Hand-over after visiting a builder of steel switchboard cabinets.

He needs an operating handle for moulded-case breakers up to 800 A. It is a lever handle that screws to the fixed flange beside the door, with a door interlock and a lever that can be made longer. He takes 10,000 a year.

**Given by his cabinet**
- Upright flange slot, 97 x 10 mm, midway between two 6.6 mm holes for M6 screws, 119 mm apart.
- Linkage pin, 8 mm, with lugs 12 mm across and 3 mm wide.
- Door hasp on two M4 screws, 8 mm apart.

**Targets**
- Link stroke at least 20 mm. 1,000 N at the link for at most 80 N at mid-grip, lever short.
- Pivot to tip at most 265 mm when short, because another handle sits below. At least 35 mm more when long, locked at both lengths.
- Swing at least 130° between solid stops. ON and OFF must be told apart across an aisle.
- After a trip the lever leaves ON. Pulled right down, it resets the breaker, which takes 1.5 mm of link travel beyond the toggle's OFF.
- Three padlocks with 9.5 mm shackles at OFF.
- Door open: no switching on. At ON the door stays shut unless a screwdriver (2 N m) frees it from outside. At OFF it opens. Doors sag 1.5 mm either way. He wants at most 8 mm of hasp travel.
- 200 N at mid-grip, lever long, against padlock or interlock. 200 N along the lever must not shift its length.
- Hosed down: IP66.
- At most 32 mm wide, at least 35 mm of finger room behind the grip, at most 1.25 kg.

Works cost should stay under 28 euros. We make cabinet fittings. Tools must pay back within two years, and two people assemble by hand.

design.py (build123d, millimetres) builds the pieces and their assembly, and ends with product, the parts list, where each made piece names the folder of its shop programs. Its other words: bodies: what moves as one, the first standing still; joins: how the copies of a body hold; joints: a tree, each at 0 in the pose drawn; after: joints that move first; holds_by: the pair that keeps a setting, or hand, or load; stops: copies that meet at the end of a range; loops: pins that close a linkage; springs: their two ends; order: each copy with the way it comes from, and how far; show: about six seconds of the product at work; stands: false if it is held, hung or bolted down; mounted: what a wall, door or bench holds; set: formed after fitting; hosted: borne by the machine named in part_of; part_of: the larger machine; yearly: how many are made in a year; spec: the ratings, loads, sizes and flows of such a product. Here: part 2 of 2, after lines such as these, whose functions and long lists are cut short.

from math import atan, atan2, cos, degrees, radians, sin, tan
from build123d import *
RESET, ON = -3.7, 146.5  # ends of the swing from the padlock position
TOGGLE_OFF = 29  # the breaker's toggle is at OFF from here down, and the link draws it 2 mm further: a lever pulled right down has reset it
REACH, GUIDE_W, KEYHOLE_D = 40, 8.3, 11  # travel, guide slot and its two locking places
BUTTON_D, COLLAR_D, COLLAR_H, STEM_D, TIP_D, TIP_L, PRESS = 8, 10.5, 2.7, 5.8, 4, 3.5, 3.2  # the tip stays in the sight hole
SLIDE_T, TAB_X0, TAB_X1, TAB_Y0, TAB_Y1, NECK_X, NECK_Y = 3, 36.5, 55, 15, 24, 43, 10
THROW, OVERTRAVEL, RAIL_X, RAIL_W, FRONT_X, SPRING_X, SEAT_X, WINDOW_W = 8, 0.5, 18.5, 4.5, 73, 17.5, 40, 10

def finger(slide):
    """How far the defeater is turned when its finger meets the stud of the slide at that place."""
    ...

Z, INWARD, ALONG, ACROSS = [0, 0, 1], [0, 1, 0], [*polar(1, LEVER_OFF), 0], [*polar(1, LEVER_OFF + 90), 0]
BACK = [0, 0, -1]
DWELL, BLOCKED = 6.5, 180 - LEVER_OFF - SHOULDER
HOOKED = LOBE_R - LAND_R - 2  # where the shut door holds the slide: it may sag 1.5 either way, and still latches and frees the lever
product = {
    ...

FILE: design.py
    "order": [
        {"put": ["Base-1"]},
        {"put": ["Hub seal-2"], "from": BACK, "travel": 10},
        {"put": ["Hub seal-1"], "from": Z, "travel": 10},
        {"put": ["Defeater crank-1"], "from": INWARD, "travel": 25},
        {"group": "defeater", "steps": [{"put": ["Defeater-1"]}, {"put": ["Defeater seal-1"], "from": Z, "travel": 15}]},
        {"put": ["@defeater"], "from": BACK, "travel": 20},
        {"put": ["Defeater clip-1"], "from": INWARD, "travel": 25},
        {"group": "crank", "steps": [{"put": ["Crank cheek-2"]}, {"put": ["Crank pin-1", "Cam-1"], "from": Z, "travel": 15},
                                     {"put": ["Drive link-1"], "from": Z, "travel": 15}, {"put": ["Crank cheek-1"], "from": Z, "travel": 15}]},
        {"put": ["@crank"], "path": [[8, 0, 0], [0, 55, 0]]},
        {"group": "back arm", "steps": [{"put": ["Arm-2"]}, {"put": ["Hub rivet-1", "Hub rivet-2"], "from": BACK, "travel": 35},
                                        {"put": ["Hub disc-2"], "from": Z, "travel": 30}]},
        {"put": ["@back arm"], "from": BACK, "travel": 35},
        {"put": ["Hub disc-1"], "from": Z, "travel": 20},
        {"put": ["Arm-1"], "from": Z, "travel": 20},
        # The interlock goes in as a unit, with the lever at ON and the spring at its longest.
        {"group": "slide", "steps": [{"put": ["Interlock slide-1"]}, {"put": ["Slide stud-1"], "from": BACK, "travel": 15},
                                     {"put": ["Interlock spring-1"], "from": [-1, 0, 0], "travel": 30},
                                     {"put": ["Inner plate-1"], "path": [[0, 5, 0], [TAB_X0 - NECK_X, 0, 0], [0, 25, 0]]}]},
        {"put": ["@slide"], "from": INWARD, "travel": 60},
        {"put": ["Back strip-1"], "from": BACK, "travel": 20},
        {"put": ["Lock button-1"], "from": Z, "travel": 30},
        {"put": ["Button spring-1"], "from": Z, "travel": 25},
        {"put": ["Front strip-1"], "from": Z, "travel": 20},
        {"put": ["Guide pin-1", "Guide pin-2"], "from": Z, "travel": 30},
        {"put": ["Black grip-1"], "from": ACROSS, "travel": 25},
        {"put": ["Red grip-1"], "from": [-v for v in ACROSS], "travel": 25},
        {"put": ["Grip washer-1"], "from": [-v for v in ACROSS], "travel": 10},
        {"put": ["Grip rivet-1"], "from": ACROSS, "travel": 35},
        {"put": ["Label-1"], "from": [0, -1, 0], "travel": 10},
        {"put": ["Gasket-1"], "from": INWARD, "travel": 45},
    ],
    "show": [
        {"move": {"button": PRESS}, "seconds": 0.2},
        {"move": {"extension": REACH}, "seconds": 0.6},
        {"move": {"button": 0}, "seconds": 0.2},
        {"move": {"lever": DWELL}, "seconds": 0.1},
        {"move": {"lever": BLOCKED, "interlock": THROW}, "seconds": 0.5},  # door open: the slide stops the lever
        {"move": {"interlock": HOOKED}, "seconds": 0.3},  # the door's hook pushes it back
        {"move": {"lever": ON}, "seconds": 1},
        {"move": {"defeater": finger(HOOKED)}, "seconds": 0.2},
        {"move": {"defeater": finger(0), "interlock": 0}, "seconds": 0.3},  # a screwdriver frees the door at ON
        {"move": {"defeater": finger(HOOKED), "interlock": HOOKED}, "seconds": 0.2},
        {"move": {"defeater": 0}, "seconds": 0.1},
        {"move": {"lever": TOGGLE_OFF}, "seconds": 1},
        {"move": {"lever": DWELL, "interlock": 0}, "seconds": 0.4},  # the breaker is reset, and the cam frees the door
        {"move": {"lever": RESET}, "seconds": 0.2},
        {"move": {"lever": 0}, "seconds": 0.1},
        {"move": {"button": PRESS}, "seconds": 0.2},
        {"move": {"extension": 0}, "seconds": 0.6},
        {"move": {"button": 0}, "seconds": 0.2},
    ],
}
